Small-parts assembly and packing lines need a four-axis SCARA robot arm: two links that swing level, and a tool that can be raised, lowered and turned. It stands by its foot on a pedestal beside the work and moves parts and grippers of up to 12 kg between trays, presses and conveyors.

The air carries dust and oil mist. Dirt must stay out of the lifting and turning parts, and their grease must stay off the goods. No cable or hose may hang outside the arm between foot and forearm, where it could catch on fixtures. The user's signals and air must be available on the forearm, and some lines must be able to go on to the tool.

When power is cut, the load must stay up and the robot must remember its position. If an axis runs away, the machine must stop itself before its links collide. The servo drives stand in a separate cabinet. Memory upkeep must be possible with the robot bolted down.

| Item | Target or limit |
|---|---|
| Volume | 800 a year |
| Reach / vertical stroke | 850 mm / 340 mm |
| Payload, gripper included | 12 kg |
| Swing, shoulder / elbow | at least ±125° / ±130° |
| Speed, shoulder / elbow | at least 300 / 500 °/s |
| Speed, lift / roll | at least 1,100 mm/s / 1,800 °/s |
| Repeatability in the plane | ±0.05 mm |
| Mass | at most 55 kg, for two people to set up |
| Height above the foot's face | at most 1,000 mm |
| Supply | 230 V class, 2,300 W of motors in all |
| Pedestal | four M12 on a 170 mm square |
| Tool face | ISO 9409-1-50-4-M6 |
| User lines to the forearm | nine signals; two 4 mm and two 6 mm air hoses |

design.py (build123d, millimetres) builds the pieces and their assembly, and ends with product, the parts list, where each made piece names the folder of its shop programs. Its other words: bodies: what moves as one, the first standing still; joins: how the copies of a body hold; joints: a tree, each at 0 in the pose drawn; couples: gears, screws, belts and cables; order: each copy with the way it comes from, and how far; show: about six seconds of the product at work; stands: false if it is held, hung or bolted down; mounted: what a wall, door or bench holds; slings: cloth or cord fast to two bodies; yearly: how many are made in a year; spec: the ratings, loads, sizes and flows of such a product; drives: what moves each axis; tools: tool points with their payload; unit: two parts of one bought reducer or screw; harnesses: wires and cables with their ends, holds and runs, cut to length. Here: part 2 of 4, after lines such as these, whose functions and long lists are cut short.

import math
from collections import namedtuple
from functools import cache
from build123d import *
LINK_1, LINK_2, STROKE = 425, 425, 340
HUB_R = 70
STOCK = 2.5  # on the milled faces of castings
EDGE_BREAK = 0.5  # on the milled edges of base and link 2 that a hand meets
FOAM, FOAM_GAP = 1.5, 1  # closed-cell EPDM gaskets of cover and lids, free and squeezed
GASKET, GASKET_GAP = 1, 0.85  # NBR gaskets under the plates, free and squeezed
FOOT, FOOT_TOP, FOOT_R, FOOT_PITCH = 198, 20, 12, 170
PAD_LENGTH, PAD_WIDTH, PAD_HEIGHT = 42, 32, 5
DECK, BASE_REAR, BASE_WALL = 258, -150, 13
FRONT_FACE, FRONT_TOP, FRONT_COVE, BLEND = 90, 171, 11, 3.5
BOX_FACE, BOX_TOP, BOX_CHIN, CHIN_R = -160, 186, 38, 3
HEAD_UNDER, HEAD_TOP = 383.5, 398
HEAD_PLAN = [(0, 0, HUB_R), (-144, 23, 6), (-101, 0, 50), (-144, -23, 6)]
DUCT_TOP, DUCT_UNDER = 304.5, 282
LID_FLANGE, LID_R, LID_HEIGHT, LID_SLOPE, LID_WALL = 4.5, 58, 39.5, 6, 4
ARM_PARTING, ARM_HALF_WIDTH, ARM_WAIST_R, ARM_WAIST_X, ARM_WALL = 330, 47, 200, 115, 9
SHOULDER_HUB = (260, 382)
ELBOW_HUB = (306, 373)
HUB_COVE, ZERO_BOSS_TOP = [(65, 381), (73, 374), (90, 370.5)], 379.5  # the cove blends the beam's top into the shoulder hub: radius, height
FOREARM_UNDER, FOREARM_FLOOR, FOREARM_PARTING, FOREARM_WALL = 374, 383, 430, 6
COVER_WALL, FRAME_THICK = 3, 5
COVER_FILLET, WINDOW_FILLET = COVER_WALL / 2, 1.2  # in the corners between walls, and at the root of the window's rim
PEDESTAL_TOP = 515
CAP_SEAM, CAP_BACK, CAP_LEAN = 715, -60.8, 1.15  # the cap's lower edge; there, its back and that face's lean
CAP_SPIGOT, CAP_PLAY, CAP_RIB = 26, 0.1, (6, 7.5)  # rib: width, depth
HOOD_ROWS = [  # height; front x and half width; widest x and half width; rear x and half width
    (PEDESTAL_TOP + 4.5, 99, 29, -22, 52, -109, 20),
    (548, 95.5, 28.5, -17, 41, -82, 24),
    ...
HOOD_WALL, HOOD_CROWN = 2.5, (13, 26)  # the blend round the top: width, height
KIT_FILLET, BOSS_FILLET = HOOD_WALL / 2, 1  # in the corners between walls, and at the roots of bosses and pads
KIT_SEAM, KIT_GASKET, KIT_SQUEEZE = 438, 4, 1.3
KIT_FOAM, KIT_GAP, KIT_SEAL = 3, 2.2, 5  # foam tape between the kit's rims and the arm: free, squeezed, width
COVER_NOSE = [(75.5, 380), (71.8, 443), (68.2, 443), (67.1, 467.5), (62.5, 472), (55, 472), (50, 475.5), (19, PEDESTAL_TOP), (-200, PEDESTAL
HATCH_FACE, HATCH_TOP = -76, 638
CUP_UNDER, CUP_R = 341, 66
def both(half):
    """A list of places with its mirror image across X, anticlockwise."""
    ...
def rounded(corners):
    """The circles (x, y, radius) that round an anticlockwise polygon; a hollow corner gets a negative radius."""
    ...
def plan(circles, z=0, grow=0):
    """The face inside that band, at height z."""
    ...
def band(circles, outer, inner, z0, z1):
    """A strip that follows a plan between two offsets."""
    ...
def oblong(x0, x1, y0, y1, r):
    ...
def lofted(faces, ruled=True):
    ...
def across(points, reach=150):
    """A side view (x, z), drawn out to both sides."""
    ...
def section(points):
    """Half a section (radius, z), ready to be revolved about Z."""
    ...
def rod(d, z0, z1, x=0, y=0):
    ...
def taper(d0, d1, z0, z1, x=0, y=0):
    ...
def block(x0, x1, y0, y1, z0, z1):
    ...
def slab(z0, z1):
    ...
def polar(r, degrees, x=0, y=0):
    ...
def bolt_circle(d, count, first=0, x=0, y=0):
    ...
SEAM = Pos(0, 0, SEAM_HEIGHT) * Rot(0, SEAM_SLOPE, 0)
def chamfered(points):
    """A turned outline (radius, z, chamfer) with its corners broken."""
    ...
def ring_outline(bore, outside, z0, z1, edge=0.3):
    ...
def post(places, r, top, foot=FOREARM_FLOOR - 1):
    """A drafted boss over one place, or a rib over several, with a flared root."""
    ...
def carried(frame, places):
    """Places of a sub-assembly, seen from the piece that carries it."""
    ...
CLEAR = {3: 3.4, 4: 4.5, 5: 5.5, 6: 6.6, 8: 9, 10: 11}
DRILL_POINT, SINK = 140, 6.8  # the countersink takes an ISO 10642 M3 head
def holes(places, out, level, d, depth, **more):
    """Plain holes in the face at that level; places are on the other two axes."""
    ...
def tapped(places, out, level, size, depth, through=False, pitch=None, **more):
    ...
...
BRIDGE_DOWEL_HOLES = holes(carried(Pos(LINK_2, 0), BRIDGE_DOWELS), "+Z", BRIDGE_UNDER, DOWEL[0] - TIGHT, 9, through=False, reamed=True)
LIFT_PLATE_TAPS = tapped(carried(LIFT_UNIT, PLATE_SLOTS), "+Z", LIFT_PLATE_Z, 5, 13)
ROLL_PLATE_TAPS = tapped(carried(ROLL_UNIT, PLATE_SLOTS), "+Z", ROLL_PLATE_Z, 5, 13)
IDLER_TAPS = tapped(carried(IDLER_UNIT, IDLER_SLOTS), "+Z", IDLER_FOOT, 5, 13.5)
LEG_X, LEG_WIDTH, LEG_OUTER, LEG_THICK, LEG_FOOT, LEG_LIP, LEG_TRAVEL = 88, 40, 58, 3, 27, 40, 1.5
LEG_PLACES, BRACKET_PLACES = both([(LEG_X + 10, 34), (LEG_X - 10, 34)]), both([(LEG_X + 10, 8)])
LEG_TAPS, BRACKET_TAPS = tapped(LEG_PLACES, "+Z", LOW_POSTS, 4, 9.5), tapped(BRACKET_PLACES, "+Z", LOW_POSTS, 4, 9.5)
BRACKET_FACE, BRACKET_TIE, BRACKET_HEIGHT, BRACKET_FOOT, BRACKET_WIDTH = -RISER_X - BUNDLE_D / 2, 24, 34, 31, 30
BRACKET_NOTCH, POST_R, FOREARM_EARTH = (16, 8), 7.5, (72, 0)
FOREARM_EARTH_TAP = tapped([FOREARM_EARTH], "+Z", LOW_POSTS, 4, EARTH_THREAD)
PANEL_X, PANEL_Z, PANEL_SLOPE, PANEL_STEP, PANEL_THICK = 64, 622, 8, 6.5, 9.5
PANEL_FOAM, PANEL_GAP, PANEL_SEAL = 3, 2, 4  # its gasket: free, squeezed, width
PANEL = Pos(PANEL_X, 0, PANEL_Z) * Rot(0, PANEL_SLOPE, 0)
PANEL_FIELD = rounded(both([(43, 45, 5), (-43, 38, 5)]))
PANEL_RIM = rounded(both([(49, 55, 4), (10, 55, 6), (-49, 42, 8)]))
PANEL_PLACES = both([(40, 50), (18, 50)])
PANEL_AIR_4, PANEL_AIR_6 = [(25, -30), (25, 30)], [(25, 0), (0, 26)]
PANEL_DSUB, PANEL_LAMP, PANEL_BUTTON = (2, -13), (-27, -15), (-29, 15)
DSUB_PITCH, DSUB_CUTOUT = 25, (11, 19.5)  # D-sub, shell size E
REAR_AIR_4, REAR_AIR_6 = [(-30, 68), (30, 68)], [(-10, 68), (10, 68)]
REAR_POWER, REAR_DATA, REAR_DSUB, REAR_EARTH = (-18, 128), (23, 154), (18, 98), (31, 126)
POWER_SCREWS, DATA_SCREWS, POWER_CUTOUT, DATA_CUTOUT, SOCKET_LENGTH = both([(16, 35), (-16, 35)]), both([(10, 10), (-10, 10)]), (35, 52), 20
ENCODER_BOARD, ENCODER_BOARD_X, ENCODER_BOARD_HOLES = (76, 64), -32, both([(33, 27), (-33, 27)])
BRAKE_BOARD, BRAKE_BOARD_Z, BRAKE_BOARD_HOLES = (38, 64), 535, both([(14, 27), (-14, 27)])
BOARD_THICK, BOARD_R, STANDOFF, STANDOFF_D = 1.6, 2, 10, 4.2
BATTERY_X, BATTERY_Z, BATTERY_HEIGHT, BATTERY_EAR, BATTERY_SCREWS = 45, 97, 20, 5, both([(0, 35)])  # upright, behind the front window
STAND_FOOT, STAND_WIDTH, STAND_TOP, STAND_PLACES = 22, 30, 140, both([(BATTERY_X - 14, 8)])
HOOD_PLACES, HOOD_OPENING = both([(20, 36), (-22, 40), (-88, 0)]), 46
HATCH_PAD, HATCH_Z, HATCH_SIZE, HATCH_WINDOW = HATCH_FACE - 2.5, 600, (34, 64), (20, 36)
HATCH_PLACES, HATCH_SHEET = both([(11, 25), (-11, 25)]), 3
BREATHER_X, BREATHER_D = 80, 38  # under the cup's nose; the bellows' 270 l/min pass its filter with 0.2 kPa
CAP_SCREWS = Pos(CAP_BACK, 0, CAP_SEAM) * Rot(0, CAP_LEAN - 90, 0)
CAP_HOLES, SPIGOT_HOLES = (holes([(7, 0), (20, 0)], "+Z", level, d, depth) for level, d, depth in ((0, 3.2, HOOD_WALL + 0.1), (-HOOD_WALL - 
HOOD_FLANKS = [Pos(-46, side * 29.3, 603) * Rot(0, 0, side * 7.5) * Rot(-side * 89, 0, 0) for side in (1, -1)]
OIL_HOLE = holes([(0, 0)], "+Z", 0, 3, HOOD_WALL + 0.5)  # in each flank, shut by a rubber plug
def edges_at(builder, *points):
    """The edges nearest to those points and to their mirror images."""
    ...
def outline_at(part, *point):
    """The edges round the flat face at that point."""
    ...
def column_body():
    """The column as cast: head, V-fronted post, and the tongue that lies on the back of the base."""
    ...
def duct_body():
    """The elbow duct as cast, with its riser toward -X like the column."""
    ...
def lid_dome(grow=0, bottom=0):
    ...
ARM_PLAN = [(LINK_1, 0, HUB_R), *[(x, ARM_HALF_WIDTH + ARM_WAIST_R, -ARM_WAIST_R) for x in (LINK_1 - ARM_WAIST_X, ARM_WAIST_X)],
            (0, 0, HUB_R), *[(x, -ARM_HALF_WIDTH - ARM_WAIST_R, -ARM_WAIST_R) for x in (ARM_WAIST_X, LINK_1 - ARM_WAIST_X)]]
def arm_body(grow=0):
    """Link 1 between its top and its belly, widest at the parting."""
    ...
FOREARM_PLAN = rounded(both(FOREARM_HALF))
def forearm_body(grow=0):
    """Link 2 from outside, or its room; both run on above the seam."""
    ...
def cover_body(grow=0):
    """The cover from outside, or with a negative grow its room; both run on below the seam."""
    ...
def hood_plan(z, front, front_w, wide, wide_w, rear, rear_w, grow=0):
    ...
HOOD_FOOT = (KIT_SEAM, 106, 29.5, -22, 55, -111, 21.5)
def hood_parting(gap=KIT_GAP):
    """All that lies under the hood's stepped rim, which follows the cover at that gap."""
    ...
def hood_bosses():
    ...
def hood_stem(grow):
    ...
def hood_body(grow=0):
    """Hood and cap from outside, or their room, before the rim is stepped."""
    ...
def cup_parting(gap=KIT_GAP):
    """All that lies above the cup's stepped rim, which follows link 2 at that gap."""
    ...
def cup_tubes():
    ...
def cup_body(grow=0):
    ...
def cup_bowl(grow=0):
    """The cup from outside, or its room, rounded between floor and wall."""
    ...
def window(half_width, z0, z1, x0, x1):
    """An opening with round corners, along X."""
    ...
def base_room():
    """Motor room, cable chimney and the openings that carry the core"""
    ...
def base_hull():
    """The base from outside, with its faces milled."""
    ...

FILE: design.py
def base_edges(hull):
    """The edges that are broken: round the milled faces, and up the corners of the pads."""
    return {
        "deck": outline_at(hull, 0, 0, DECK),
        "front": outline_at(hull, FRONT_FACE, 0, FRONT_TOP / 2).sort_by(Axis.Z)[1:],
        "rear": outline_at(hull, BOX_FACE, 0, BOX_TOP / 2),
        "pads": [edge for place in FOOT_PLACES for edge in outline_at(hull, *place, 0)],
        "corners": hull.edges().filter_by_position(Axis.Z, 1, PAD_HEIGHT - 1),
        "relief": outline_at(hull, 0, 0, PAD_HEIGHT).sort_by(SortBy.LENGTH)[-4:],
    }


def make_base():
    with BuildPart() as base:
        add(base_hull())
        chamfer([edge for edges in base_edges(base).values() for edge in edges], EDGE_BREAK)
        add(base_room(), mode=Mode.SUBTRACT)
        add([rod(BASE_RECESS, BASE_SEAT, 300), rod(ADAPTER_D, BASE_CEILING - 1, 300), taper(ADAPTER_D, ADAPTER_D + 1, BASE_SEAT - 0.5, BASE_SEAT)], mode=Mode.SUBTRACT)
        extrude(plan(STOP_POCKET, DECK), -STOP_HEIGHT, mode=Mode.SUBTRACT)
        add(window(*STAR_PAD, BASE_WEB_X - STOCK, BASE_WEB_X), mode=Mode.SUBTRACT)
        add(bores(FOOT_HOLES, FOOT_DOWELS, BOTTOM_TAPS, FRONT_TAPS, REAR_TAPS, TONGUE_TAPS, BASE_GEAR_TAPS, DECK_TAPS, DECK_PIN_HOLES), mode=Mode.SUBTRACT)
        add(bores(SIDE_TAP, DRAIN, FOOT_EARTH_TAP, BASE_SADDLE_TAP, BASE_EARTH_TAPS, STOP_TAP), mode=Mode.SUBTRACT)
    return base.part


CHANNEL_PLAN = [(0, 0, RISER_D / 2 + 1), (RISER_X + 2, 0, RISER_D / 2 + 1)]


def head_room(face, way, far):
    """The cored riser and hub bore of column or duct; way points from the lid's face into the metal."""
    z0, z1 = sorted((face - 20 * way, far + 20 * way))
    mouth = [plan([(RISER_X + reach, 0, RISER_D / 2 - 3), (RISER_X - 1, 0, RISER_D / 2 - 2)], face + depth * way) for reach, depth in ((1, 28), (8, CHANNEL_DEPTH), (8, -20))]
    return [rod(RISER_D, z0, z1, RISER_X), lofted(mouth), rod(BUSH_D - 2 * STOCK, face - 35, face + 35)]


def head_cuts(face, way):
    """The bush's seat and the cable channel."""
    z0, z1 = sorted((face - way, face + CHANNEL_DEPTH * way))
    return [rod(BUSH_D, face - 30, face + 30), rod(BUSH_RECESS, z0, z1), Solid.extrude(plan(CHANNEL_PLAN, z0), (0, 0, z1 - z0))]


def make_column():
    with BuildPart() as column:
        add(column_body())
        add(head_room(HEAD_TOP, -1, DECK), mode=Mode.SUBTRACT)
        add([slab(HEAD_TOP, 450), block(BASE_REAR, 0, -70, 70, 150, DECK), rod(2 * HUB_R, DECK, HEAD_UNDER), *head_cuts(HEAD_TOP, -1)], mode=Mode.SUBTRACT)
        add(bores(COLUMN_LID_TAPS, COLUMN_SADDLE_TAP, ZERO_HOLE, TONGUE_HOLES, COLUMN_PIN_HOLES), mode=Mode.SUBTRACT)
    return column.part


def make_elbow_duct():
    with BuildPart() as duct:
        add(duct_body())
        add(head_room(DUCT_UNDER, 1, FOREARM_UNDER), mode=Mode.SUBTRACT)
        add([slab(250, DUCT_UNDER), slab(FOREARM_UNDER, 400), rod(2 * HUB_R, DUCT_TOP, FOREARM_UNDER), *head_cuts(DUCT_UNDER, 1)], mode=Mode.SUBTRACT)
        add(bores(DUCT_LID_TAPS, DUCT_SADDLE_TAP, DUCT_TAPS, DUCT_PIN_HOLES, DUCT_ZERO_HOLE), mode=Mode.SUBTRACT)
    return duct.part


def lid_casting():
    with BuildPart() as lid:
        loft([plan(HEAD_PLAN, -STOCK, 0.1), plan(HEAD_PLAN, LID_FLANGE - 1, -0.1), plan(HEAD_PLAN, LID_FLANGE, -1)], ruled=True)
        add(lid_dome())
        fillet(lid.faces().filter_by(Plane.XY).sort_by(Axis.Z)[-1].inner_wires()[0].edges(), 2)
        add(lid_dome(-LID_WALL, -STOCK - 1), mode=Mode.SUBTRACT)
    return lid.part


def make_duct_lid():
    with BuildPart() as lid:
        add(lid_casting())
        add([slab(-10, 0), band(LID_SEAL, LID_GROOVE / 2, -LID_GROOVE / 2, -1, FOAM_GAP), *bores(LID_HOLES)], mode=Mode.SUBTRACT)
    return lid.part


def arm_pad(grow=0):
    return oblong(ARM_PAD_X - ARM_PAD[0] / 2 - grow, ARM_PAD_X + ARM_PAD[0] / 2 + grow, -ARM_PAD[1] / 2 - grow, ARM_PAD[1] / 2 + grow, 6)


@cache
def inner_link_outside():
    (_, high), _, (reach, _) = HUB_COVE
    with BuildPart() as cove:
        with BuildSketch(Plane.XZ):
            with BuildLine():
                ThreePointArc(*HUB_COVE)
                Polyline(HUB_COVE[-1], (reach, 366), (0, 366), (0, high), HUB_COVE[0])
            make_face()
        revolve(axis=Axis.Z)
        loft([plan(ARM_PLAN, z, lean) for z, lean in ((365, -5), (385, -6))], ruled=True, mode=Mode.INTERSECT)
    with BuildPart() as link:
        add(arm_body())
        add(taper(134.5, 133.5, 364, SHOULDER_HUB[1] + STOCK))
        add(cove.part)
        loft([plan(NECK_PLAN, NECK_END - STOCK, STOCK - 0.5), plan(NECK_PLAN, SHOULDER_HUB[0] + 6, STOCK + 0.5)], ruled=True)
        add([taper(135.5, 134.5, 357, ELBOW_HUB[1] + STOCK, LINK_1), taper(128, 130, ELBOW_HUB[0] - STOCK, 312, LINK_1)])
        loft([plan(arm_pad(), ARM_PAD_Z - STOCK), plan(arm_pad(), 310, 1)], ruled=True)
        loft([plan(ZERO_PLAN, 368, 1), plan(ZERO_PLAN, ZERO_BOSS_TOP)], ruled=True)
    return link.part


@cache
def inner_link_room():
    """The cable way, with a web at each gear and a ring round each opening"""
    low, high = SHOULDER_SEAT + 1.5, ELBOW_GEAR_Z - 15
    with BuildPart() as room:
        add(arm_body(-ARM_WALL))
        add([taper(180, 140, 255, low), taper(132, 150, 362, 372), taper(112, 140, high, 368, LINK_1), taper(150, 132, 309, 319, LINK_1)], mode=Mode.SUBTRACT)
        add([taper(72, 84, SHOULDER_WEB_TOP, low), taper(90, 70, high, ELBOW_GEAR_Z - 8, LINK_1)])
        loft([plan(arm_pad(6), 303), plan(arm_pad(), 312.5)], ruled=True, mode=Mode.SUBTRACT)
        add(taper(13, 17, ARM_EARTH_Z - 1.5, 365, *ARM_EARTH), mode=Mode.SUBTRACT)
        add([rod(SHOULDER_OPENING - 2 * STOCK, 350, 400), rod(ELBOW_OPENING - 2 * STOCK, 290, 330, LINK_1)])
        extrude(plan(arm_pad(-ARM_PAD_RIM), 285), 40)
    return room.part


def inner_link_pocket():
    """The register for the shoulder gear, as cast."""
    return taper(SHOULDER_GEAR.output - 4, SHOULDER_GEAR.output - 6, NECK_END - STOCK, SHOULDER_FACE - STOCK)


def seat_bore(d, mouth, floor, x=0):
    """A bore with a lead-in at its mouth."""
    lead = math.copysign(0.5, floor - mouth)
    return Pos(x, 0) * Solid.revolve(section([(0, mouth), (d / 2 + 0.5, mouth), (d / 2, mouth + lead), (d / 2, floor), (0, floor)]), 360, Axis.Z)


def make_inner_link():
    with BuildPart() as link:
        add(inner_link_outside())
        add(slab(200, SHOULDER_HUB[0]), mode=Mode.SUBTRACT)
        with BuildSketch(Plane.XY.offset(SHOULDER_HUB[0])):
            Circle(WIPER_RELIEF[0] / 2)
            add(plan(WIPER_LAND), mode=Mode.SUBTRACT)
        extrude(amount=WIPER_RELIEF[1], mode=Mode.SUBTRACT)
        extrude(plan(NECK_PLAN, NECK_END), SHOULDER_HUB[0] - NECK_END)
        add(inner_link_room(), mode=Mode.SUBTRACT)
        add([slab(SHOULDER_HUB[1], 400), rod(150, ELBOW_HUB[1], 400, LINK_1), rod(150, 290, ELBOW_HUB[0], LINK_1)], mode=Mode.SUBTRACT)
        extrude(plan(arm_pad(1), ARM_PAD_Z), -10, mode=Mode.SUBTRACT)
        add(rod(16, ARM_EARTH_Z - 5, ARM_EARTH_Z, *ARM_EARTH), mode=Mode.SUBTRACT)
        add([seat_bore(SHOULDER_GEAR.output + REGISTER_PLAY, NECK_END, SHOULDER_FACE), rod(SHOULDER_GEAR.cup + GEAR_RELIEF, NECK_END, SHOULDER_FACE + GEAR_RELIEF), rod(SHOULDER_SPOT, SHOULDER_SEAT, 310)], mode=Mode.SUBTRACT)
        add([rod(SHOULDER_OPENING, 355, 400), seat_bore(SHOULDER_LIP_SEAL[0], SHOULDER_HUB[1], SHOULDER_HUB[1] - SHOULDER_LIP_SEAL[1])], mode=Mode.SUBTRACT)
        add([rod(ELBOW_OPENING, 290, 325, LINK_1), seat_bore(ELBOW_LIP_SEAL[0], ELBOW_HUB[0], ELBOW_HUB[0] + ELBOW_LIP_SEAL[1], LINK_1)], mode=Mode.SUBTRACT)
        add(seat_bore(ELBOW_GEAR.flange + REGISTER_PLAY, ELBOW_HUB[1], ELBOW_GEAR_Z, LINK_1), mode=Mode.SUBTRACT)
        add(bores(SHOULDER_OUT_HOLES, ELBOW_GEAR_TAPS, ARM_PAD_TAPS, ARM_EARTH_TAP, ARM_ZERO_HOLE, BELLY_ZERO_HOLE, SERVICE_TAP), mode=Mode.SUBTRACT)
    return link.part


# The posts in link 2 whose tops are milled: places and height
POSTS = [
    *[(carried(unit, places), z) for unit, z in ((ROLL_UNIT, ROLL_PLATE_Z), (LIFT_UNIT, LIFT_PLATE_Z)) for places in (PLATE_SLOTS[:1], PLATE_SLOTS[1:])],
    *[(carried(Pos(LINK_2, 0), places), BRIDGE_UNDER) for places in ([BRIDGE_PLACES[0], BRIDGE_DOWELS[0]], BRIDGE_PLACES[1:2], BRIDGE_PLACES[2:3], [BRIDGE_PLACES[3], BRIDGE_DOWELS[1]])],
    *[(carried(IDLER_UNIT, places), IDLER_FOOT) for places in (IDLER_SLOTS[:2], IDLER_SLOTS[2:])],
    *[(places, LOW_POSTS) for places in (LEG_PLACES[:2], LEG_PLACES[2:], BRACKET_PLACES, [FOREARM_EARTH])],
]
RIBS = [[(52, 22), (112, 22)], [(52, -22), (112, -22)], [(185, 10), (342, 0)], [(266, 82), (266, -82)], [(342, 77), (342, -77)]]
NOSE_CORNERS = carried(Pos(LINK_2, 0), both([BRIDGE_PLACES[0], BRIDGE_DOWELS[0], (66, 26), (66, 60), (45, 60)]))  # the bridge's front posts are one with the wall
ELBOW_DOME = both([(0, 0, ELBOW_POCKET / 2 + 8), (5, 70, 12), (-75, 70, 12)])  # over the gear, from wall to wall


@cache
def outer_link_room():
    with BuildPart() as room:
        add(forearm_body(-FOREARM_WALL))
        add(slab(300, FOREARM_FLOOR), mode=Mode.SUBTRACT)
        fillet(room.faces().sort_by(Axis.Z)[0].edges(), 3)
        add([post(places, POST_R, z + STOCK) for places, z in POSTS], mode=Mode.SUBTRACT)
        loft([plan(ELBOW_DOME, FOREARM_FLOOR - 1, 2), plan(ELBOW_DOME, ELBOW_POCKET_TOP + 8)], ruled=True, mode=Mode.SUBTRACT)
        add([post([(0, 0)], ADAPTER_D / 2, ADAPTER_SEAT + STOCK), post([(LINK_2, 0)], 45, NUT_BOSS_TOP), post([DUCT_PLACES[k] for k in (1, 0, 3, 2)], 9, DUCT_SEAT + 1.5)], mode=Mode.SUBTRACT)
        add([post(places, 10, YOKE_BEAM) for places in (YOKE_PLACES[:2], YOKE_PLACES[2:], both([(YOKE_DOWELS[0][0], 80)]))], mode=Mode.SUBTRACT)
        add([post(places, 2.5, FOREARM_FLOOR + 4.5) for places in RIBS], mode=Mode.SUBTRACT)
        add([post(places, 6, BRIDGE_UNDER - 12) for places in (NOSE_CORNERS[:5], NOSE_CORNERS[5:])], mode=Mode.SUBTRACT)
        add([SEAM * lofted([plan(screw_slot(x, y, 9), z, lean) for z, lean in ((-90, 2.4), (STOCK, 0))]) for x, y in COVER_PLACES], mode=Mode.SUBTRACT)
        add([rod(NUT_BODY - 2 * STOCK, 355, 400, LINK_2), rod(RISER_D, 355, 395, -RISER_X), rod(110, NUT_BOSS_TOP + 1, BRIDGE_UNDER + 4, LINK_2)])
        add([rod(d - 2 * STOCK, z0, z1) for d, z0, z1 in ((ELBOW_POCKET, 355, ELBOW_POCKET_TOP - STOCK), (ELBOW_GEAR.cup + GEAR_RELIEF, 355, 440), (ELBOW_SPOT, ELBOW_SEAT + STOCK, 440))])
    return room.part


def screw_slot(x, y, r):
    """From a cover screw straight out through the wall."""
    return [(x, y, r), (x, y + math.copysign(16, y), r)]


def outer_link_outside(stock=0):
    """Up to the seam, and round the posts that rise above it."""
    with BuildPart() as link:
        add(forearm_body())
        add(SEAM * slab(stock, 80), mode=Mode.SUBTRACT)
        add([post(places, POST_R + 0.5, z + STOCK + 0.5, FOREARM_PARTING - 10) for places, z in POSTS if z > FOREARM_PARTING])
    return link.part


@cache
def outer_link_hull():
    """Link 2 from outside, with its underside and the recesses for the cover's screws milled."""
    with BuildPart() as hull:
        add(outer_link_outside())
        add(slab(300, FOREARM_UNDER), mode=Mode.SUBTRACT)
        add([SEAM * Solid.extrude(plan(screw_slot(x, y, SLOT_WIDTH / 2), -COVER_GRIP), (0, 0, -60)) for x, y in COVER_PLACES], mode=Mode.SUBTRACT)
    return hull.part


def outer_link_edges(hull):
    """The edges that are broken: round the underside, and up both sides of each recess."""
    mouths = [SEAM * Pos(x + side * SLOT_WIDTH / 2, y + 8, -COVER_GRIP - 10) for x, y in COVER_PLACES if y > 0 for side in (1, -1)]
    return {"underside": outline_at(hull, 0, 0, FOREARM_UNDER), "recesses": edges_at(hull, *(tuple(mouth.position) for mouth in mouths))}

def make_outer_link():
    with BuildPart() as link:
        add(outer_link_hull())
        chamfer([edge for edges in outer_link_edges(link).values() for edge in edges], EDGE_BREAK)
        add(outer_link_room(), mode=Mode.SUBTRACT)
        for places, z in POSTS:
            extrude(plan([(*places[0], POST_R + 1), (places[-1][0] + 0.1, places[-1][1], POST_R + 1)], z), STOCK + 1, mode=Mode.SUBTRACT)
        add([rod(ELBOW_POCKET, 360, ELBOW_POCKET_TOP), rod(ADAPTER_D + 2, ADAPTER_SEAT, 470), rod(ELBOW_GEAR.cup + GEAR_RELIEF, 360, 440)], mode=Mode.SUBTRACT)
        add([seat_bore(ELBOW_GEAR.output, ELBOW_POCKET_TOP, ELBOW_FACE), seat_bore(ELBOW_SPOT, ADAPTER_SEAT, ELBOW_SEAT), seat_bore(NUT_BODY, FOREARM_UNDER, 400, LINK_2)], mode=Mode.SUBTRACT)
        add([rod(DUCT_SPOT, DUCT_SEAT, 400, *p) for p in DUCT_PLACES], mode=Mode.SUBTRACT)
        add([SEAM * cut for cut in bores(COVER_HOLES)], mode=Mode.SUBTRACT)
        add(bores(ELBOW_OUT_HOLES, ADAPTER_TAPS, YOKE_TAPS, YOKE_DOWEL_HOLES, DUCT_DOWEL_HOLES, FOREARM_EARTH_TAP), mode=Mode.SUBTRACT)
        add(bores(SPLINE_NUT_TAPS, CUP_TAPS, DUCT_HOLES, BRIDGE_TAPS, BRIDGE_DOWEL_HOLES, LIFT_PLATE_TAPS, ROLL_PLATE_TAPS, IDLER_TAPS, LEG_TAPS, BRACKET_TAPS), mode=Mode.SUBTRACT)
    return link.part


# ---------------------------------------------------------------- mouldings
@cache
def cover_room():
    """Less the rim that comes down on the panel's gasket."""
    with BuildPart() as room:
        add(cover_body(-COVER_WALL))
        add(PANEL * lofted([plan(PANEL_FIELD, PANEL_GAP - PANEL_STEP, PANEL_SEAL), plan(PANEL_FIELD, 3, PANEL_SEAL + 0.4)]), mode=Mode.SUBTRACT)
        fillet(edges_at(room, (PANEL_X, 46, PANEL_Z - COVER_WALL)), WINDOW_FILLET)
    return room.part


def cover_openings():
    low, high = PEDESTAL_TOP - COVER_WALL - 1, PEDESTAL_TOP + 1
    return [
        PANEL * lofted([plan(PANEL_FIELD, -PANEL_STEP, 1.7), plan(PANEL_FIELD, 3, 0.1)]),
        taper(HOOD_OPENING + 0.5, HOOD_OPENING, low, high, LINK_2),
        *[taper(3.8, 3.5, low, high, LINK_2 + x, y) for x, y in HOOD_PLACES],
    ]


def make_arm_cover():
    with BuildPart() as cover:
        add(cover_body())
        add(SEAM * slab(-80, FOAM_GAP + FRAME_THICK), mode=Mode.SUBTRACT)
        add(cover_room(), mode=Mode.SUBTRACT)
        add(cover_openings(), mode=Mode.SUBTRACT)
    return cover.part


def frame_sketch(grow, hole):
    with BuildSketch() as opening:
        add(plan(FOREARM_PLAN, 0, -8))
        add([plan(screw_slot(x, y, LUG_R)) for x, y in COVER_PLACES], mode=Mode.SUBTRACT)
    with BuildSketch() as frame:
        add(plan(FOREARM_PLAN, 0, grow))
        add(opening.sketch, mode=Mode.SUBTRACT)
        with Locations(*COVER_PLACES):
            Circle(hole / 2, mode=Mode.SUBTRACT)
    return frame.sketch


def make_cover_frame():
    """The cover's lip with its inward lugs, which the cover's core could not leave"""
    with BuildPart() as frame:
        extrude(frame_sketch(1, INSERT_D), FRAME_THICK)
    return frame.part


def make_cover_gasket():
    with BuildPart() as gasket:
        extrude(frame_sketch(-0.5, INSERT_FLANGE), FOAM)
    return gasket.part


@cache
def hood_outside():
    """Up to the seam, with the spigot for the cap."""
    with BuildPart() as hood:
        add(hood_body())
        fillet(edges_at(hood, (-62, 0, HATCH_TOP), (-61, 19, 620), (-64, 20, 580), (-77, 0, 555)), KIT_FILLET)  # round the hatch's boss
        add(hatch_pad())
        fillet(edges_at(hood, (HATCH_FACE, 0, HATCH_Z + HATCH_SIZE[1] / 2)), BOSS_FILLET)
        add(slab(CAP_SEAM, 1000), mode=Mode.SUBTRACT)
        add(hood_stem(-HOOD_WALL - CAP_PLAY) & slab(CAP_SEAM - 1, CAP_SEAM + CAP_SPIGOT))
        fillet(edges_at(hood, (CAP_BACK + HOOD_WALL, 0, CAP_SEAM)), KIT_FILLET)
    return hood.part


@cache
def hood_room():
    """Less the bosses that stand on the cover, and the rib for the cap's screws."""
    step, top, (width, depth) = CAP_SEAM - HOOD_WALL, CAP_SEAM + CAP_SPIGOT, CAP_RIB
    rib = [(CAP_BACK + x, 0, width / 2) for x in (HOOD_WALL + CAP_PLAY + depth - width / 2, 0)]
    with BuildPart() as room:
        add(hood_body(-HOOD_WALL))
        add(slab(step, 1000), mode=Mode.SUBTRACT)
        fillet(outline_at(room, 0, 0, step), KIT_FILLET)
        add(hood_stem(-2 * HOOD_WALL) & slab(step - 1, top))
        loft([plan(rib, z, lean) for z, lean in ((CAP_SEAM + 2, 0), (top + 1, 0.4))], ruled=True, mode=Mode.SUBTRACT)
        fillet(edges_at(room, (CAP_BACK + 2 * HOOD_WALL, width / 2, CAP_SEAM + CAP_SPIGOT / 2)), BOSS_FILLET)
        add(hood_bosses(), mode=Mode.SUBTRACT)
        fillet(room.edges(Select.NEW), BOSS_FILLET)
        add([taper(2.35, 2, PEDESTAL_TOP - 1, PEDESTAL_TOP + 18, *p) for p in HOOD_PLACES])
    return room.part


def hatch_pad():
    w, h = HATCH_SIZE
    return lofted([Plane.YZ.offset(x) * plan(oblong(-w / 2, w / 2, HATCH_Z - h / 2, HATCH_Z + h / 2, 4), 0, lean) for x, lean in ((HATCH_PAD, -0.3), (HATCH_FACE + 1, 0))])


def hatch_openings():
    w, h = HATCH_WINDOW
    way = lofted([Plane.YZ.offset(x) * plan(oblong(-w / 2, w / 2, HATCH_Z - h / 2, HATCH_Z + h / 2, 4), 0, lean) for x, lean in ((HATCH_PAD - 1, 0.3), (HATCH_FACE + 5, 0))])
    return [way, *[Plane.YZ * taper(1.75, 1.6, HATCH_PAD - 1, HATCH_FACE + 5, y, HATCH_Z + z) for y, z in HATCH_PLACES]]


def make_hood():
    with BuildPart() as hood:
        add(hood_outside())
        add(hood_parting() - hood_bosses(), mode=Mode.SUBTRACT)
        add(hood_room(), mode=Mode.SUBTRACT)
        add([*hatch_openings(), *[flank * cut for flank in HOOD_FLANKS for cut in bores(OIL_HOLE)]], mode=Mode.SUBTRACT)
        add([CAP_SCREWS * cut for cut in bores(SPIGOT_HOLES)], mode=Mode.SUBTRACT)
    return hood.part


def make_hood_cap():
    """It comes off to grease the shaft and to thread the tool's lines through it."""
    with BuildPart() as cap:
        add(hood_body())
        add([slab(400, CAP_SEAM + FOAM_GAP), hood_body(-HOOD_WALL)], mode=Mode.SUBTRACT)
        add([CAP_SCREWS * cut for cut in bores(CAP_HOLES)], mode=Mode.SUBTRACT)
    return cap.part


def hood_skirt(grow):
    return lofted([hood_plan(*row, grow) for row in (HOOD_FOOT, HOOD_ROWS[0])])


def rim_seal(wall, parting):
    """Foam tape as it lies along a stepped rim; its ends butt against the kit's gasket"""
    with BuildPart() as seal:
        add(wall(0))
        add(parting(), mode=Mode.INTERSECT)
        add(wall(-KIT_SEAL), mode=Mode.SUBTRACT)
        add(parting(KIT_GAP - KIT_FOAM), mode=Mode.SUBTRACT)
        add(slab(KIT_SEAM, KIT_SEAM + KIT_GASKET), mode=Mode.SUBTRACT)
    return seal.part


def make_hood_seal():
    return rim_seal(hood_skirt, hood_parting)


def make_cup_seal():
    return rim_seal(cup_body, cup_parting)


@cache
def cup_room():
    """Less the four screw tubes; with the holes through the floor."""
    with BuildPart() as room:
        add(cup_bowl(-HOOD_WALL))
        add(cup_tubes(), mode=Mode.SUBTRACT)
        fillet(room.edges(Select.NEW), BOSS_FILLET)
        add([taper(d, d + lean, CUP_UNDER, CUP_UNDER + 5, x) for d, lean, x in ((58, 1, 0), (BREATHER_D, 0.2, BREATHER_X))])
        add([taper(CUP_SLEEVE[1] + 0.2, CUP_SLEEVE[1] + 0.9, CUP_UNDER, FOREARM_UNDER + 1, *p) for p in CUP_PLACES])
    return room.part


def make_cup():
    with BuildPart() as cup:
        add(cup_bowl())
        add([cup_parting() - cup_tubes(), cup_room()], mode=Mode.SUBTRACT)
    return cup.part


SHOULDER_PAD_SECTION = chamfered([(-SHOULDER_PAD[0] / 2, 0), (SHOULDER_PAD[0] / 2, 0), (SHOULDER_PAD[0] / 2, PAD_THICK), (-SHOULDER_PAD[0] / 2, PAD_THICK, 1.5)])


def make_shoulder_pad():
    """Solid polyamide, which springs back from the drive's stall and crushes at 85 MPa in a fast blow; it is then renewed together with the gear"""
    with BuildPart() as pad:
        add(across(SHOULDER_PAD_SECTION, SHOULDER_PAD[1] / 2))
    return pad.part


def make_elbow_pad():
    """Polyurethane of 55 Shore D, glued on by its cored back"""
    length, height, thick = ELBOW_PAD
    with BuildPart() as pad:
        with BuildSketch():
            Rectangle(length, height)
        extrude(amount=thick, taper=1)
        fillet(pad.edges().group_by(Axis.Z)[-1], 1.5)
        with BuildSketch():
            with GridLocations(8, 0, 4, 1):
                SlotOverall(height - 10, 2, rotation=90)
        extrude(amount=thick - 6, taper=1, mode=Mode.SUBTRACT)
    return pad.part


# ---------------------------------------------------------------- flat and bent pieces
def make_kit_gasket():
    with BuildPart() as gasket:
        with BuildSketch():
            add(hood_plan(0, *HOOD_FOOT[1:], 0.2))
            add(hood_plan(0, *HOOD_FOOT[1:], -KIT_SEAL), mode=Mode.SUBTRACT)
            split(bisect_by=Plane.YZ.offset(COVER_NOSE[1][0] + KIT_GAP - KIT_FOAM))
        extrude(amount=KIT_GASKET)
    return gasket.part


def make_cap_gasket():
    with BuildPart() as gasket:
        with BuildSketch():
            add(hood_plan(0, *HOOD_ROWS[3][1:], 0.4))
            add(hood_plan(0, *HOOD_ROWS[3][1:], KIT_FILLET / 4 - HOOD_WALL), mode=Mode.SUBTRACT)
        extrude(amount=FOAM)
    return gasket.part


def make_deck_wiper():
    """Glued under link 1's hub, it roofs the gear's recess. The deck bends its greased rim up by half a millimetre"""
    with BuildPart() as wiper:
        with BuildSketch():
            Circle(WIPER[0] / 2)
            add(plan(NECK_PLAN), mode=Mode.SUBTRACT)
        extrude(amount=WIPER[1])
    return wiper.part


def make_panel_gasket():
    with BuildPart() as gasket:
        add(band(PANEL_FIELD, PANEL_SEAL, 0, 0, PANEL_FOAM))
    return gasket.part


def flat(outline, thick, *groups):
    """A plate with groups of round holes (diameter, places)."""
    with BuildPart() as plate:
        with BuildSketch():
            add(plan(outline))
            for d, places in groups:
                with Locations(*places):
                    Circle(d / 2, mode=Mode.SUBTRACT)
        extrude(amount=thick)
    return plate.part


def centred(length, width, r):
    return oblong(-length / 2, length / 2, -width / 2, width / 2, r)


def washer(bore, outside, thick, places=(), hole=0):
    with BuildPart() as ring:
        with BuildSketch():
            Circle(outside / 2)
            Circle(bore / 2, mode=Mode.SUBTRACT)
            if places:
                with Locations(*places):
                    Circle(hole / 2, mode=Mode.SUBTRACT)
        extrude(amount=thick)
    return ring.part


def plate_gasket(outline, opening, size, places):
    """Follows its plate, and is open over the window"""
    with BuildPart() as gasket:
        add(flat(outline, GASKET, (size, places)))
        extrude(plan(opening), GASKET, mode=Mode.SUBTRACT)
    return gasket.part


def make_grease_hatch():
    """Its grommet takes the tool's lines from the panel into the hood, where they loop over into the shaft."""
    return flat(centred(*HATCH_SIZE, 4), HATCH_SHEET, (2.5, HATCH_PLACES), (SHAFT_BORE, [(0, 0)]))


def make_hatch_gasket():
    return plate_gasket(centred(*HATCH_SIZE, 4), centred(*HATCH_WINDOW, 4), 2.5, HATCH_PLACES)


def make_lid_gasket():
    with BuildPart() as gasket:
        add(band(LID_SEAL, LID_GROOVE / 2 - 0.25, 0.25 - LID_GROOVE / 2, 0, FOAM))
    return gasket.part


FRONT_OUTLINE = rounded([(57, FOOT_TOP + 2, 3), (52.5, FRONT_TOP - 2, 5), (-52.5, FRONT_TOP - 2, 5), (-57, FOOT_TOP + 2, 3)])
REAR_OUTLINE = rounded([(57, BOX_CHIN + 3, 5), (52, BOX_TOP - 2, 5), (-52, BOX_TOP - 2, 5), (-57, BOX_CHIN + 3, 5)])
BOTTOM_OUTLINE = oblong(-93, 85, -63, 63, 14)


def make_front_plate():
    """The seats of its screws are masked, so that they earth it to the base."""
    return flat(FRONT_OUTLINE, SHEET, (CLEAR[3], [p[1:] for p in FRONT_TAPS.mouths]))


def make_front_gasket():
    return plate_gasket(FRONT_OUTLINE, oblong(-FRONT_WINDOW[0], *FRONT_WINDOW, 6), CLEAR[3], [p[1:] for p in FRONT_TAPS.mouths])


def make_rear_gasket():
    return plate_gasket(REAR_OUTLINE, oblong(-REAR_WINDOW[0], *REAR_WINDOW, 6), CLEAR[4], [p[1:] for p in REAR_TAPS.mouths])


def make_bottom_gasket():
    return plate_gasket(BOTTOM_OUTLINE, BOTTOM_WINDOW, CLEAR[3], BOTTOM_PLACES)


def make_link_gasket():
    return plate_gasket(centred(*ARM_PAD, 6), centred(*(size - 2 * ARM_PAD_RIM for size in ARM_PAD), 6), CLEAR[3], ARM_PAD_PLACES)


def dsub_screws(x, y):
    return [(x, y + side * DSUB_PITCH / 2) for side in (1, -1)]


REAR_POWER_TAPS = tapped(carried(Pos(*REAR_POWER), POWER_SCREWS), "+Z", REAR_SHEET, 4, REAR_SHEET, True)
REAR_DATA_TAPS = tapped(carried(Pos(*REAR_DATA), DATA_SCREWS), "+Z", REAR_SHEET, 3, REAR_SHEET, True)
REAR_DSUB_TAPS = tapped(dsub_screws(*REAR_DSUB), "+Z", REAR_SHEET, 3, REAR_SHEET, True)
REAR_PLATE_TAPS = [
    REAR_POWER_TAPS, REAR_DATA_TAPS, REAR_DSUB_TAPS, tapped([REAR_EARTH], "+Z", REAR_SHEET, 4, REAR_SHEET, True),
    tapped(REAR_AIR_4, "+Z", REAR_SHEET, 10, REAR_SHEET, True, 1), tapped(REAR_AIR_6, "+Z", REAR_SHEET, 12, REAR_SHEET, True, 1),
]


def rear_plate_blank():
    with BuildPart() as plate:
        add(flat(REAR_OUTLINE, REAR_SHEET, (CLEAR[4], [p[1:] for p in REAR_TAPS.mouths]), (DATA_CUTOUT, [REAR_DATA])))
        for place, size in ((REAR_POWER, POWER_CUTOUT), (REAR_DSUB, DSUB_CUTOUT)):
            extrude(Pos(*place) * plan(centred(*size, 2.5)), REAR_SHEET, mode=Mode.SUBTRACT)
    return plate.part


def make_rear_plate():
    """Carries the sockets for the controller's cables, the user lines and air"""
    with BuildPart() as plate:
        add(rear_plate_blank())
        add(bores(*REAR_PLATE_TAPS), mode=Mode.SUBTRACT)
    return plate.part


STAND_TAPS = tapped(STAND_PLACES, "+Z", BOTTOM_SHEET, 3, BOTTOM_SHEET, True)
BOTTOM_STANDOFFS = holes(carried(Pos(ENCODER_BOARD_X, 0), ENCODER_BOARD_HOLES), "+Z", BOTTOM_SHEET, STANDOFF_D, BOTTOM_SHEET)
BOTTOM_HOLES = holes(BOTTOM_PLACES, "-Z", 0, CLEAR[3], BOTTOM_SHEET, sunk=SINK)


def bottom_plate_blank():
    return flat(BOTTOM_OUTLINE, BOTTOM_SHEET)


def make_bottom_plate():
    """Carries the encoder board and the battery's stand"""
    with BuildPart() as plate:
        add(bottom_plate_blank())
        add(bores(STAND_TAPS, BOTTOM_STANDOFFS, BOTTOM_HOLES), mode=Mode.SUBTRACT)
    return plate.part


LINK_SADDLE_TAP = tapped([(LINK_SADDLE_X, 0)], "+Z", LINK_SHEET, 4, LINK_SHEET, True)
LINK_HOLES = holes(ARM_PAD_PLACES, "-Z", 0, CLEAR[3], LINK_SHEET, sunk=SINK)


def link_plate_blank():
    return flat(centred(*ARM_PAD, 6), LINK_SHEET)


def make_link_plate():
    """Shuts the hand hole under link 1 and holds the harness"""
    with BuildPart() as plate:
        add(link_plate_blank())
        add(bores(LINK_SADDLE_TAP, LINK_HOLES), mode=Mode.SUBTRACT)
    return plate.part


PLATE_MOTOR_TAPS = tapped(bolt_circle(SMALL_MOTOR.circle, 4, 45), "+Z", PLATE_THICK, 5, PLATE_THICK, True)
PLATE_BRAKE_TAPS = tapped(BRAKE_PLACES, "+Z", PLATE_THICK, 4, PLATE_THICK, True)
PLATE_TAIL = PLATE_SLOTS[0][0] - SLOT_TAIL
TENSION_TAP = tapped([(0, PLATE_THICK / 2)], "-X", PLATE_TAIL, 3, 9, True)


def motor_plate_blank():
    corners = [(*p, 6) for p in bolt_circle(SMALL_MOTOR.circle, 4, 45)]
    with BuildPart() as plate:
        with BuildSketch():
            add(plan(both([(51, 11, 6), *corners[:2], (PLATE_TAIL + 4, 5, 4)])))
            Circle(SMALL_MOTOR.pilot / 2 + 0.15, mode=Mode.SUBTRACT)
            with Locations(*PLATE_SLOTS):
                SlotCenterToCenter(2 * SLOT_TRAVEL, CLEAR[5], mode=Mode.SUBTRACT)
        extrude(amount=PLATE_THICK)
    return plate.part


def make_motor_plate():
    """A set screw in its tail pushes on the rear clamp screw and so tightens the belt"""
    with BuildPart() as plate:
        add(motor_plate_blank())
        add(bores(PLATE_MOTOR_TAPS, PLATE_BRAKE_TAPS, TENSION_TAP), mode=Mode.SUBTRACT)
    return plate.part


def make_bellows_ring():
    with BuildPart() as ring:
        add(washer(*BELLOWS_RING, CUP_PLACES, CLEAR[4]))
        with Locations(GAUGE_PLACE):
            Hole(GAUGE_PIN / 2)
    return ring.part


def make_end_washer():
    return washer(CLEAR[5], *END_WASHER)


def make_shaft_buffer():
    """90 Shore A; it meets the tail of a nut at each end of the stroke"""
    return washer(BUFFER_BORE, COLLAR_D, BUFFER_HEIGHT)


def sheet_angle(height, foot, width):
    """Its upright's outer face is x = 0, and its foot points to -X."""
    with BuildPart() as angle:
        with BuildSketch(Plane.XZ) as side:
            Polygon((0, 0), (0, height), (-SHEET, height), (-SHEET, SHEET), (-foot, SHEET), (-foot, 0), align=None)
            fillet(side.vertices().sort_by_distance((0, 0))[0], 2 * SHEET)
            fillet(side.vertices().sort_by_distance((-SHEET, SHEET))[0], SHEET)
        extrude(amount=width / 2, both=True)
    return angle.part


STAND_Z = PAD_HEIGHT - GASKET_GAP
BATTERY_TAPS = tapped(carried(Pos(0, BATTERY_Z - STAND_Z), BATTERY_SCREWS), "+X", 0, 3, SHEET, True)


def make_battery_stand():
    """Holds the battery up to the front window, where it is changed with the robot bolted down"""
    with BuildPart() as stand:
        add(sheet_angle(STAND_TOP - STAND_Z, STAND_FOOT, STAND_WIDTH))
        with Locations(*carried(Pos(-BATTERY_X, 0), STAND_PLACES)):
            Hole(CLEAR[3] / 2)
        add(bores(BATTERY_TAPS), mode=Mode.SUBTRACT)
    return stand.part


def make_cable_bracket():
    """An angle whose neck takes the cable tie"""
    with BuildPart() as bracket:
        add(sheet_angle(BRACKET_HEIGHT, BRACKET_FOOT, BRACKET_WIDTH))
        with Locations(*[(0, side * BRACKET_WIDTH / 2, BRACKET_TIE) for side in (1, -1)]):
            Box(10, *BRACKET_NOTCH, mode=Mode.SUBTRACT)
        with Locations(*[(x - BRACKET_FACE, y) for x, y in BRACKET_PLACES]):
            Hole(CLEAR[4] / 2)
    return bracket.part


LEG_TOP = PANEL * Pos(0, 0, -PANEL_THICK)
LEG_LIP_X = (PANEL_PLACES[0][0] + PANEL_PLACES[1][0]) / 2


def leg_flange(edge):
    """A flange of a panel leg with its bend, lying on z = 0 and reaching in to y = edge."""
    t, y = LEG_THICK, LEG_OUTER
    with BuildPart() as flange:
        with BuildSketch(Plane.YZ):
            with BuildLine():
                Polyline((y - 2 * t, t), (edge, t), (edge, 0), (y - 2 * t, 0))
                RadiusArc((y - 2 * t, 0), (y, 2 * t), -2 * t)
                Line((y, 2 * t), (y - t, 2 * t))
                RadiusArc((y - t, 2 * t), (y - 2 * t, t), t)
            make_face()
        extrude(amount=LEG_WIDTH / 2, both=True)
    return flange.part


def leg_web():
    """The corners (x, z) of the flat between a leg's two bends."""
    top = [(LEG_TOP * Pos(LEG_LIP_X + side * LEG_WIDTH / 2, 0, -2 * LEG_THICK)).position for side in (1, -1)]
    return [*[(LEG_X + side * LEG_WIDTH / 2, LOW_POSTS + 2 * LEG_THICK) for side in (-1, 1)], *[(p.X, p.Z) for p in top]]


def make_panel_leg():
    """Holds the panel over link 2, so that the cover lifts off without touching a cable. Slots centre it in the window"""
    with BuildPart() as leg:
        with BuildSketch(Plane.XZ.offset(-LEG_OUTER)):
            Polygon(*leg_web(), align=None)
        extrude(amount=LEG_THICK)
        add([Pos(LEG_X, 0, LOW_POSTS) * leg_flange(LEG_FOOT), LEG_TOP * Pos(LEG_LIP_X, 0) * Rot(0, 180, 0) * leg_flange(LEG_LIP)])
        with BuildSketch(Plane.XY.offset(LOW_POSTS)):
            with Locations(*LEG_PLACES[:2]):
                SlotCenterToCenter(2 * LEG_TRAVEL, CLEAR[4])
        extrude(amount=LEG_THICK, mode=Mode.SUBTRACT)
        add([LEG_TOP * rod(3, -LEG_THICK, 1, *p) for p in PANEL_PLACES[:2]], mode=Mode.SUBTRACT)
    return leg.part


LEG_STANDOFFS = holes(carried(Pos(LEG_X, BRAKE_BOARD_Z), BRAKE_BOARD_HOLES), "-Y", -LEG_OUTER, STANDOFF_D, LEG_THICK)


def make_board_leg():
    """The other leg, which also carries the brake board"""
    with BuildPart() as leg:
        mirror(make_panel_leg(), about=Plane.XZ)
        add(bores(LEG_STANDOFFS), mode=Mode.SUBTRACT)
    return leg.part


def make_encoder_board():
    return flat(centred(*ENCODER_BOARD, BOARD_R), BOARD_THICK, (3.2, ENCODER_BOARD_HOLES))


def make_brake_board():
    return flat(centred(*BRAKE_BOARD, BOARD_R), BOARD_THICK, (3.2, BRAKE_BOARD_HOLES))


# ---------------------------------------------------------------- milled pieces
PANEL_HOLES = holes(PANEL_PLACES, "+Z", -PANEL_STEP, CLEAR[3], PANEL_THICK - PANEL_STEP, sunk=SINK)
PANEL_DSUB_TAPS = tapped(dsub_screws(*PANEL_DSUB), "+Z", 0, 3, PANEL_THICK, True)
PANEL_TAPS = [tapped(places, "+Z", 0, size, PANEL_THICK, True, 1) for places, size in ((PANEL_AIR_4 + [PANEL_BUTTON], 10), (PANEL_AIR_6 + [PANEL_LAMP], 12))]


def make_panel():
    """Its raised field stands flush in the cover's window."""
    with BuildPart() as panel:
        extrude(plan(PANEL_RIM, -PANEL_THICK), PANEL_THICK - PANEL_STEP)
        extrude(plan(PANEL_FIELD), -PANEL_STEP)
        extrude(Pos(*PANEL_DSUB) * plan(centred(*DSUB_CUTOUT, 2.5)), -PANEL_THICK, mode=Mode.SUBTRACT)
        add(bores(PANEL_HOLES, PANEL_DSUB_TAPS, *PANEL_TAPS), mode=Mode.SUBTRACT)
    return panel.part


STOP_NOSE = carried(SHOULDER_PAD_SEAT, [(-6, 0), (7, 0)])
STOP_PLAN = rounded(both([*((*p, 0.5) for p in STOP_NOSE), (STOP_ENDS[0], STOP_WIDTH / 2, STOP_CORNER)]))
STOP_HOLE = holes([(STOP_SCREW_X, 0)], "+Z", 0, CLEAR[8], STOP_HEIGHT, seat=(14, STOP_SEAT, 0.5))


def make_stop_block():
    """Lies flush in the deck, whose pocket takes the blow"""
    with BuildPart() as stop:
        extrude(plan(STOP_PLAN), -STOP_HEIGHT)
        add(block(STOP_STEP_X, 0, -STOP_WIDTH, STOP_WIDTH, -STOP_STEP, 0), mode=Mode.SUBTRACT)
        add(bores(STOP_HOLE), mode=Mode.SUBTRACT)
    return stop.part


YOKE_FACE = carried(ELBOW_PAD_SEAT, [(side * (ELBOW_PAD[0] / 2 + 1), 0) for side in (1, -1)])
YOKE_PLAN = rounded(both([(220, 44, 8), *((*p, 1) for p in YOKE_FACE), (176, 17, 9)]))
YOKE_HEIGHT = FOREARM_UNDER - YOKE_UNDER
YOKE_HOLES = holes(YOKE_PLACES, "-Z", 0, CLEAR[8], YOKE_HEIGHT, seat=(14, YOKE_SEAT, 0.5))
YOKE_PIN_HOLES = holes(YOKE_DOWELS, "-Z", 0, YOKE_DOWEL[0] + 0.05, YOKE_HEIGHT, reamed=True)


def make_stop_yoke():
    """Straddles the duct's flange; two dowels take the blow"""
    with BuildPart() as yoke:
        extrude(plan(YOKE_PLAN), YOKE_HEIGHT)
        add(bores(YOKE_HOLES, YOKE_PIN_HOLES), mode=Mode.SUBTRACT)
    return yoke.part


BRIDGE_THICK, BRIDGE_SEAT = BRIDGE_TOP - BRIDGE_UNDER, 8
BRIDGE_PLAN = [(*p, POST_R) for p in (BRIDGE_DOWELS[0], *BRIDGE_PLACES, BRIDGE_DOWELS[1])]
BRIDGE_HOLES = holes(BRIDGE_PLACES, "+Z", 0, CLEAR[5], BRIDGE_THICK, seat=(10, BRIDGE_SEAT, 0.5))
BRIDGE_PIN_HOLES = holes(BRIDGE_DOWELS, "+Z", 0, DOWEL[0] + 0.05, BRIDGE_THICK, reamed=True)
BALL_NUT_TAPS = tapped(bolt_circle(NUT_CIRCLE, 6), "+Z", 0, 5, BRIDGE_THICK, True)

def make_nut_bridge():
    """Carries the ball nut over the two pulleys"""
    with BuildPart() as bridge:
        extrude(plan(BRIDGE_PLAN), -BRIDGE_THICK)
        CounterSinkHole(NUT_BODY / 2, NUT_BODY / 2 + 0.5, counter_sink_angle=90)
        add(bores(BRIDGE_HOLES, BRIDGE_PIN_HOLES, BALL_NUT_TAPS), mode=Mode.SUBTRACT)
    return bridge.part


IDLER_TAIL, IDLER_BORE = IDLER_SLOTS[0][0] - SLOT_TAIL, IDLER_BEARING[1] + SNUG
IDLER_PLAN = [(0, 0, IDLER_D / 2 + 0.5), (*IDLER_SLOTS[2], 8), (IDLER_TAIL + 4, 4, 4), (IDLER_TAIL + 4, -4, 4), (*IDLER_SLOTS[1], 8)]
IDLER_TENSION_TAP = tapped([(0, IDLER_FOOT + IDLER_EAR / 2)], "-X", IDLER_TAIL, 3, 9, True)


def make_idler_housing():
    """Holds both bearings of the roll axis' intermediate shaft, and tightens its belt as the motor plates do"""
    with BuildPart() as housing:
        with BuildSketch(Plane.XY.offset(IDLER_FOOT)):
            add(plan(IDLER_PLAN))
            with Locations(*IDLER_SLOTS):
                SlotCenterToCenter(2 * SLOT_TRAVEL, CLEAR[5], mode=Mode.SUBTRACT)
        extrude(amount=IDLER_EAR)
        add(rod(IDLER_D, IDLER_FOOT, IDLER_TOP))
        groove, z, width = IDLER_GROOVE
        add([rod(IDLER_LIP, IDLER_FOOT, IDLER_TOP), seat_bore(IDLER_BORE, IDLER_TOP, IDLER_SEAT), rod(groove, z, z + width), *bores(IDLER_TENSION_TAP)], mode=Mode.SUBTRACT)
    return housing.part


# ---------------------------------------------------------------- turned pieces
def turned(outline, *cuts):
    with BuildPart() as piece:
        revolve(section(outline), Axis.Z)
        if cuts:
            add(cuts, mode=Mode.SUBTRACT)
    return piece.part


def seal_groove(bore, face, way):
    """A face groove for an O-ring; way points into the metal."""
    middle, (width, depth) = (bore + SEAL_CORD) / 2, SEAL_GROOVE
    return Solid.revolve(section([(middle + side * width / 2, face + way * deep) for side, deep in ((-1, 0), (1, 0), (1, depth), (-1, depth))]), 360, Axis.Z)


ADAPTER_MOTOR_TAPS = tapped(bolt_circle(BIG_MOTOR.circle, 4, 45), "-Z", -ADAPTER_HEIGHT, 6, 11)
SHOULDER_ADAPTER_HOLES = holes(SHOULDER_GEAR.places, "+Z", 0, CLEAR[SHOULDER_GEAR.screw], ADAPTER_FLANGE)
ELBOW_ADAPTER_HOLES = holes(ADAPTER_PLACES, "-Z", -ADAPTER_HEIGHT, CLEAR[5], ADAPTER_HEIGHT, seat=(9.5, 6, 0.5))


def adapter_spigot(d):
    return [((d - PLAY) / 2, 0), ((d - PLAY) / 2, GEAR_SPIGOT, 0.5), (BIG_MOTOR.pilot / 2, GEAR_SPIGOT, 0.5), (BIG_MOTOR.pilot / 2, -ADAPTER_HEIGHT, 0.3)]


SHOULDER_ADAPTER = chamfered([
    ((ADAPTER_D - MILLED_PLAY) / 2, -ADAPTER_HEIGHT, 1), ((ADAPTER_D - MILLED_PLAY) / 2, -ADAPTER_FLANGE), (SHOULDER_GEAR.flange / 2, -ADAPTER_FLANGE, 0.5),
    (SHOULDER_GEAR.flange / 2, 0, 0.5), *adapter_spigot(SHOULDER_GEAR.pilot),
])
ELBOW_ADAPTER = chamfered([(ADAPTER_D / 2, -ADAPTER_HEIGHT, 0.5), (ADAPTER_D / 2, 0, 0.5), *adapter_spigot(ELBOW_SPOT)])


def make_shoulder_adapter():
    return turned(SHOULDER_ADAPTER, seal_groove(MOTOR_SEAL, -ADAPTER_HEIGHT, 1), *bores(ADAPTER_MOTOR_TAPS, SHOULDER_ADAPTER_HOLES))


def make_elbow_adapter():
    return turned(ELBOW_ADAPTER, seal_groove(ELBOW_GEAR.hat_seal, 0, -1), seal_groove(MOTOR_SEAL, -ADAPTER_HEIGHT, 1), *bores(ADAPTER_MOTOR_TAPS, ELBOW_ADAPTER_HOLES))


def groove_side(teeth):
    """Half of the gap on +X: the centres of its root and of the tooth's tip, both ends of the flank, and the end of the tip."""
    root, along, normal = Vector(tip_r(teeth) - GROOVE_DEPTH + GROOVE_ROOT, 0), Vector(polar(1, GROOVE_FLANK)), Vector(polar(1, GROOVE_FLANK + 90))
    aside = root.dot(normal) + GROOVE_ROOT + GROOVE_TIP
    tip = normal * aside + along * math.sqrt((tip_r(teeth) - GROOVE_TIP + 0.02) ** 2 - aside**2)
    return root, tip, root + normal * GROOVE_ROOT, tip - normal * GROOVE_TIP, tip + tip.normalized() * GROOVE_TIP


def grooves(teeth, stage):
    """The gaps of an HTD 5M pulley."""
    root, _, foot, knee, lip = groove_side(teeth)
    with BuildSketch() as gap:
        with BuildLine():
            RadiusArc(root - Vector(GROOVE_ROOT, 0), foot, GROOVE_ROOT)
            Line(foot, knee)
            RadiusArc(knee, lip, -GROOVE_TIP)
            Line(lip, (tip_r(teeth) + 2, 0))
            mirror(about=Plane.XZ)
        make_face()
    with BuildPart() as gaps:
        with BuildSketch(Plane.XY.offset(stage.z)):
            add([Rot(0, 0, 360 * k / teeth) * gap.face() for k in range(teeth)])
        extrude(amount=stage.top - stage.z, dir=(0, 0, 1))
    return gaps.part


def toothed(teeth, stage):
    """The outline of a pulley's teeth, from the rim that carries the belt upward."""
    r = tip_r(teeth)
    return [(r + RIM_HEIGHT, stage.z - RIM, 0.3), (r + RIM_HEIGHT, stage.z, 0.3), (r, stage.z), (r, stage.top, 0.3)]


def keyway(width, height):
    return block(0, height + KEY_ROOM, -width / 2, width / 2, -100, 600)


def motor_pulley_outline(stage):
    bore, hub, low, high = SMALL_MOTOR.shaft / 2, PULLEY_HUB_D / 2, stage.z - BRAKE_HUB, stage.top + PULLEY_HUB
    return chamfered([(bore, low, 0.5), (14, low, 0.5), (14, stage.z - RIM), *toothed(stage.small, stage), (hub, stage.top), (hub, high, 0.5), (bore, high, 0.5)])


def pulley_set_tap(stage):
    return tapped([(0, stage.top + PULLEY_HUB - 3)], "-X", -PULLEY_HUB_D / 2, 3, 6, True)


def flanged_ring(bore, rim, hub, height):
    return chamfered([(bore / 2, 0, 0.3), (rim / 2, 0, 0.5), (rim / 2, RIM, 0.3), (hub / 2, RIM), (hub / 2, height, 0.3), (bore / 2, height, 0.3)])


LIFT_NUT_FACE, ROLL_NUT_FACE, IDLER_HUB_TOP = BRIDGE_TOP - NUT_NOSE, FOREARM_UNDER + NUT_NOSE, IDLER_HUB_Z + IDLER_HUB
PINION_RIM, WHEEL_HOLLOW, WHEEL_RIM_PLACES = 2 * (tip_r(ROLL_SECOND.small) + RIM_HEIGHT), 76, bolt_circle(86, 4, 45)
PULLEY_RING_OUTLINE = flanged_ring(PULLEY_HUB_D - 2 * TIGHT, *PULLEY_RING)
IDLER_COLLAR_OUTLINE = flanged_ring(IDLER_BEARING[0] + 0.1, PINION_RIM, SPACER_D, IDLER_COLLAR)
IDLER_SPACER_OUTLINE = ring_outline(IDLER_BEARING[0] + 0.2, SPACER_D, 0, IDLER_SPACER, 0.2)
IDLER_PINION = ring_outline(PINION_BORE, 2 * tip_r(ROLL_SECOND.small), ROLL_SECOND.z, ROLL_SECOND.top)
LIFT_NUT_PULLEY = chamfered([(NUT_PILOT / 2, LIFT_STAGE.z - RIM, 0.3), *toothed(LIFT_STAGE.large, LIFT_STAGE), (NUT_PILOT / 2, LIFT_NUT_FACE, 0.5)])
ROLL_NUT_PULLEY = chamfered([
    (NUT_PILOT / 2, ROLL_NUT_FACE, 0.5), (WHEEL_HOLLOW / 2, ROLL_NUT_FACE), (WHEEL_HOLLOW / 2, ROLL_SECOND.z, 0.5), *[(tip_r(ROLL_SECOND.large), z, 0.3) for z in (ROLL_SECOND.z, ROLL_SECOND.top)],
    (43, ROLL_SECOND.top, 0.5), (43, ROLL_NUT_FACE + 8), (NUT_PILOT / 2, ROLL_NUT_FACE + 8, 0.3),
])
IDLER_PULLEY = chamfered([
    (IDLER_BEARING[0] / 2, IDLER_HUB_Z, 0.3), (IDLER_D / 2 + 1.5, IDLER_HUB_Z), (IDLER_D / 2 + 1.5, ROLL_FIRST.z - RIM, 0.5), *toothed(ROLL_FIRST.large, ROLL_FIRST),
    (16, ROLL_FIRST.top), (16, IDLER_HUB_TOP, 0.5), (IDLER_BEARING[0] / 2, IDLER_HUB_TOP, 0.3),
])
IDLER_SHAFT = chamfered([
    (0, ROLL_SECOND.z - 3), *[(PINION_RIM / 2, z, 0.5) for z in (ROLL_SECOND.z - 3, ROLL_SECOND.z)], *[((PINION_BORE - PLAY) / 2, z) for z in (ROLL_SECOND.z, ROLL_SECOND.top - 1.5)],
    *[((IDLER_BEARING[0] + SNUG) / 2, z) for z in (ROLL_SECOND.top - 0.5, IDLER_GROOVE[1])], ((IDLER_BEARING[0] - PLAY) / 2, IDLER_GROOVE[1] + 1), ((IDLER_BEARING[0] - PLAY) / 2, IDLER_END, 0.5), (0, IDLER_END),
])
LIFT_PULLEY_HOLES = holes(bolt_circle(NUT_PULLEY_CIRCLE, 6), "-Z", LIFT_STAGE.z - RIM, CLEAR[4], LIFT_NUT_FACE - LIFT_STAGE.z + RIM, seat=(8, 4, 0.5))
ROLL_PULLEY_HOLES = holes(bolt_circle(NUT_PULLEY_CIRCLE, 6), "+Z", ROLL_NUT_FACE + 8, CLEAR[4], 8)
WHEEL_RIM_TAPS = tapped(WHEEL_RIM_PLACES, "-Z", ROLL_SECOND.z, 3, 7.5)
IDLER_PULLEY_HOLES = holes(bolt_circle(IDLER_CIRCLE, 8), "+Z", ROLL_FIRST.top, 9, ROLL_FIRST.top - ROLL_FIRST.z + RIM)
PINION_KEYWAY, IDLER_KEYWAY = ((KEY[0], floor + KEY[0]) for floor, _ in KEY_SEATS)
IDLER_END_TAP = tapped([(0, 0)], "+Z", IDLER_END, 5, 11.5)
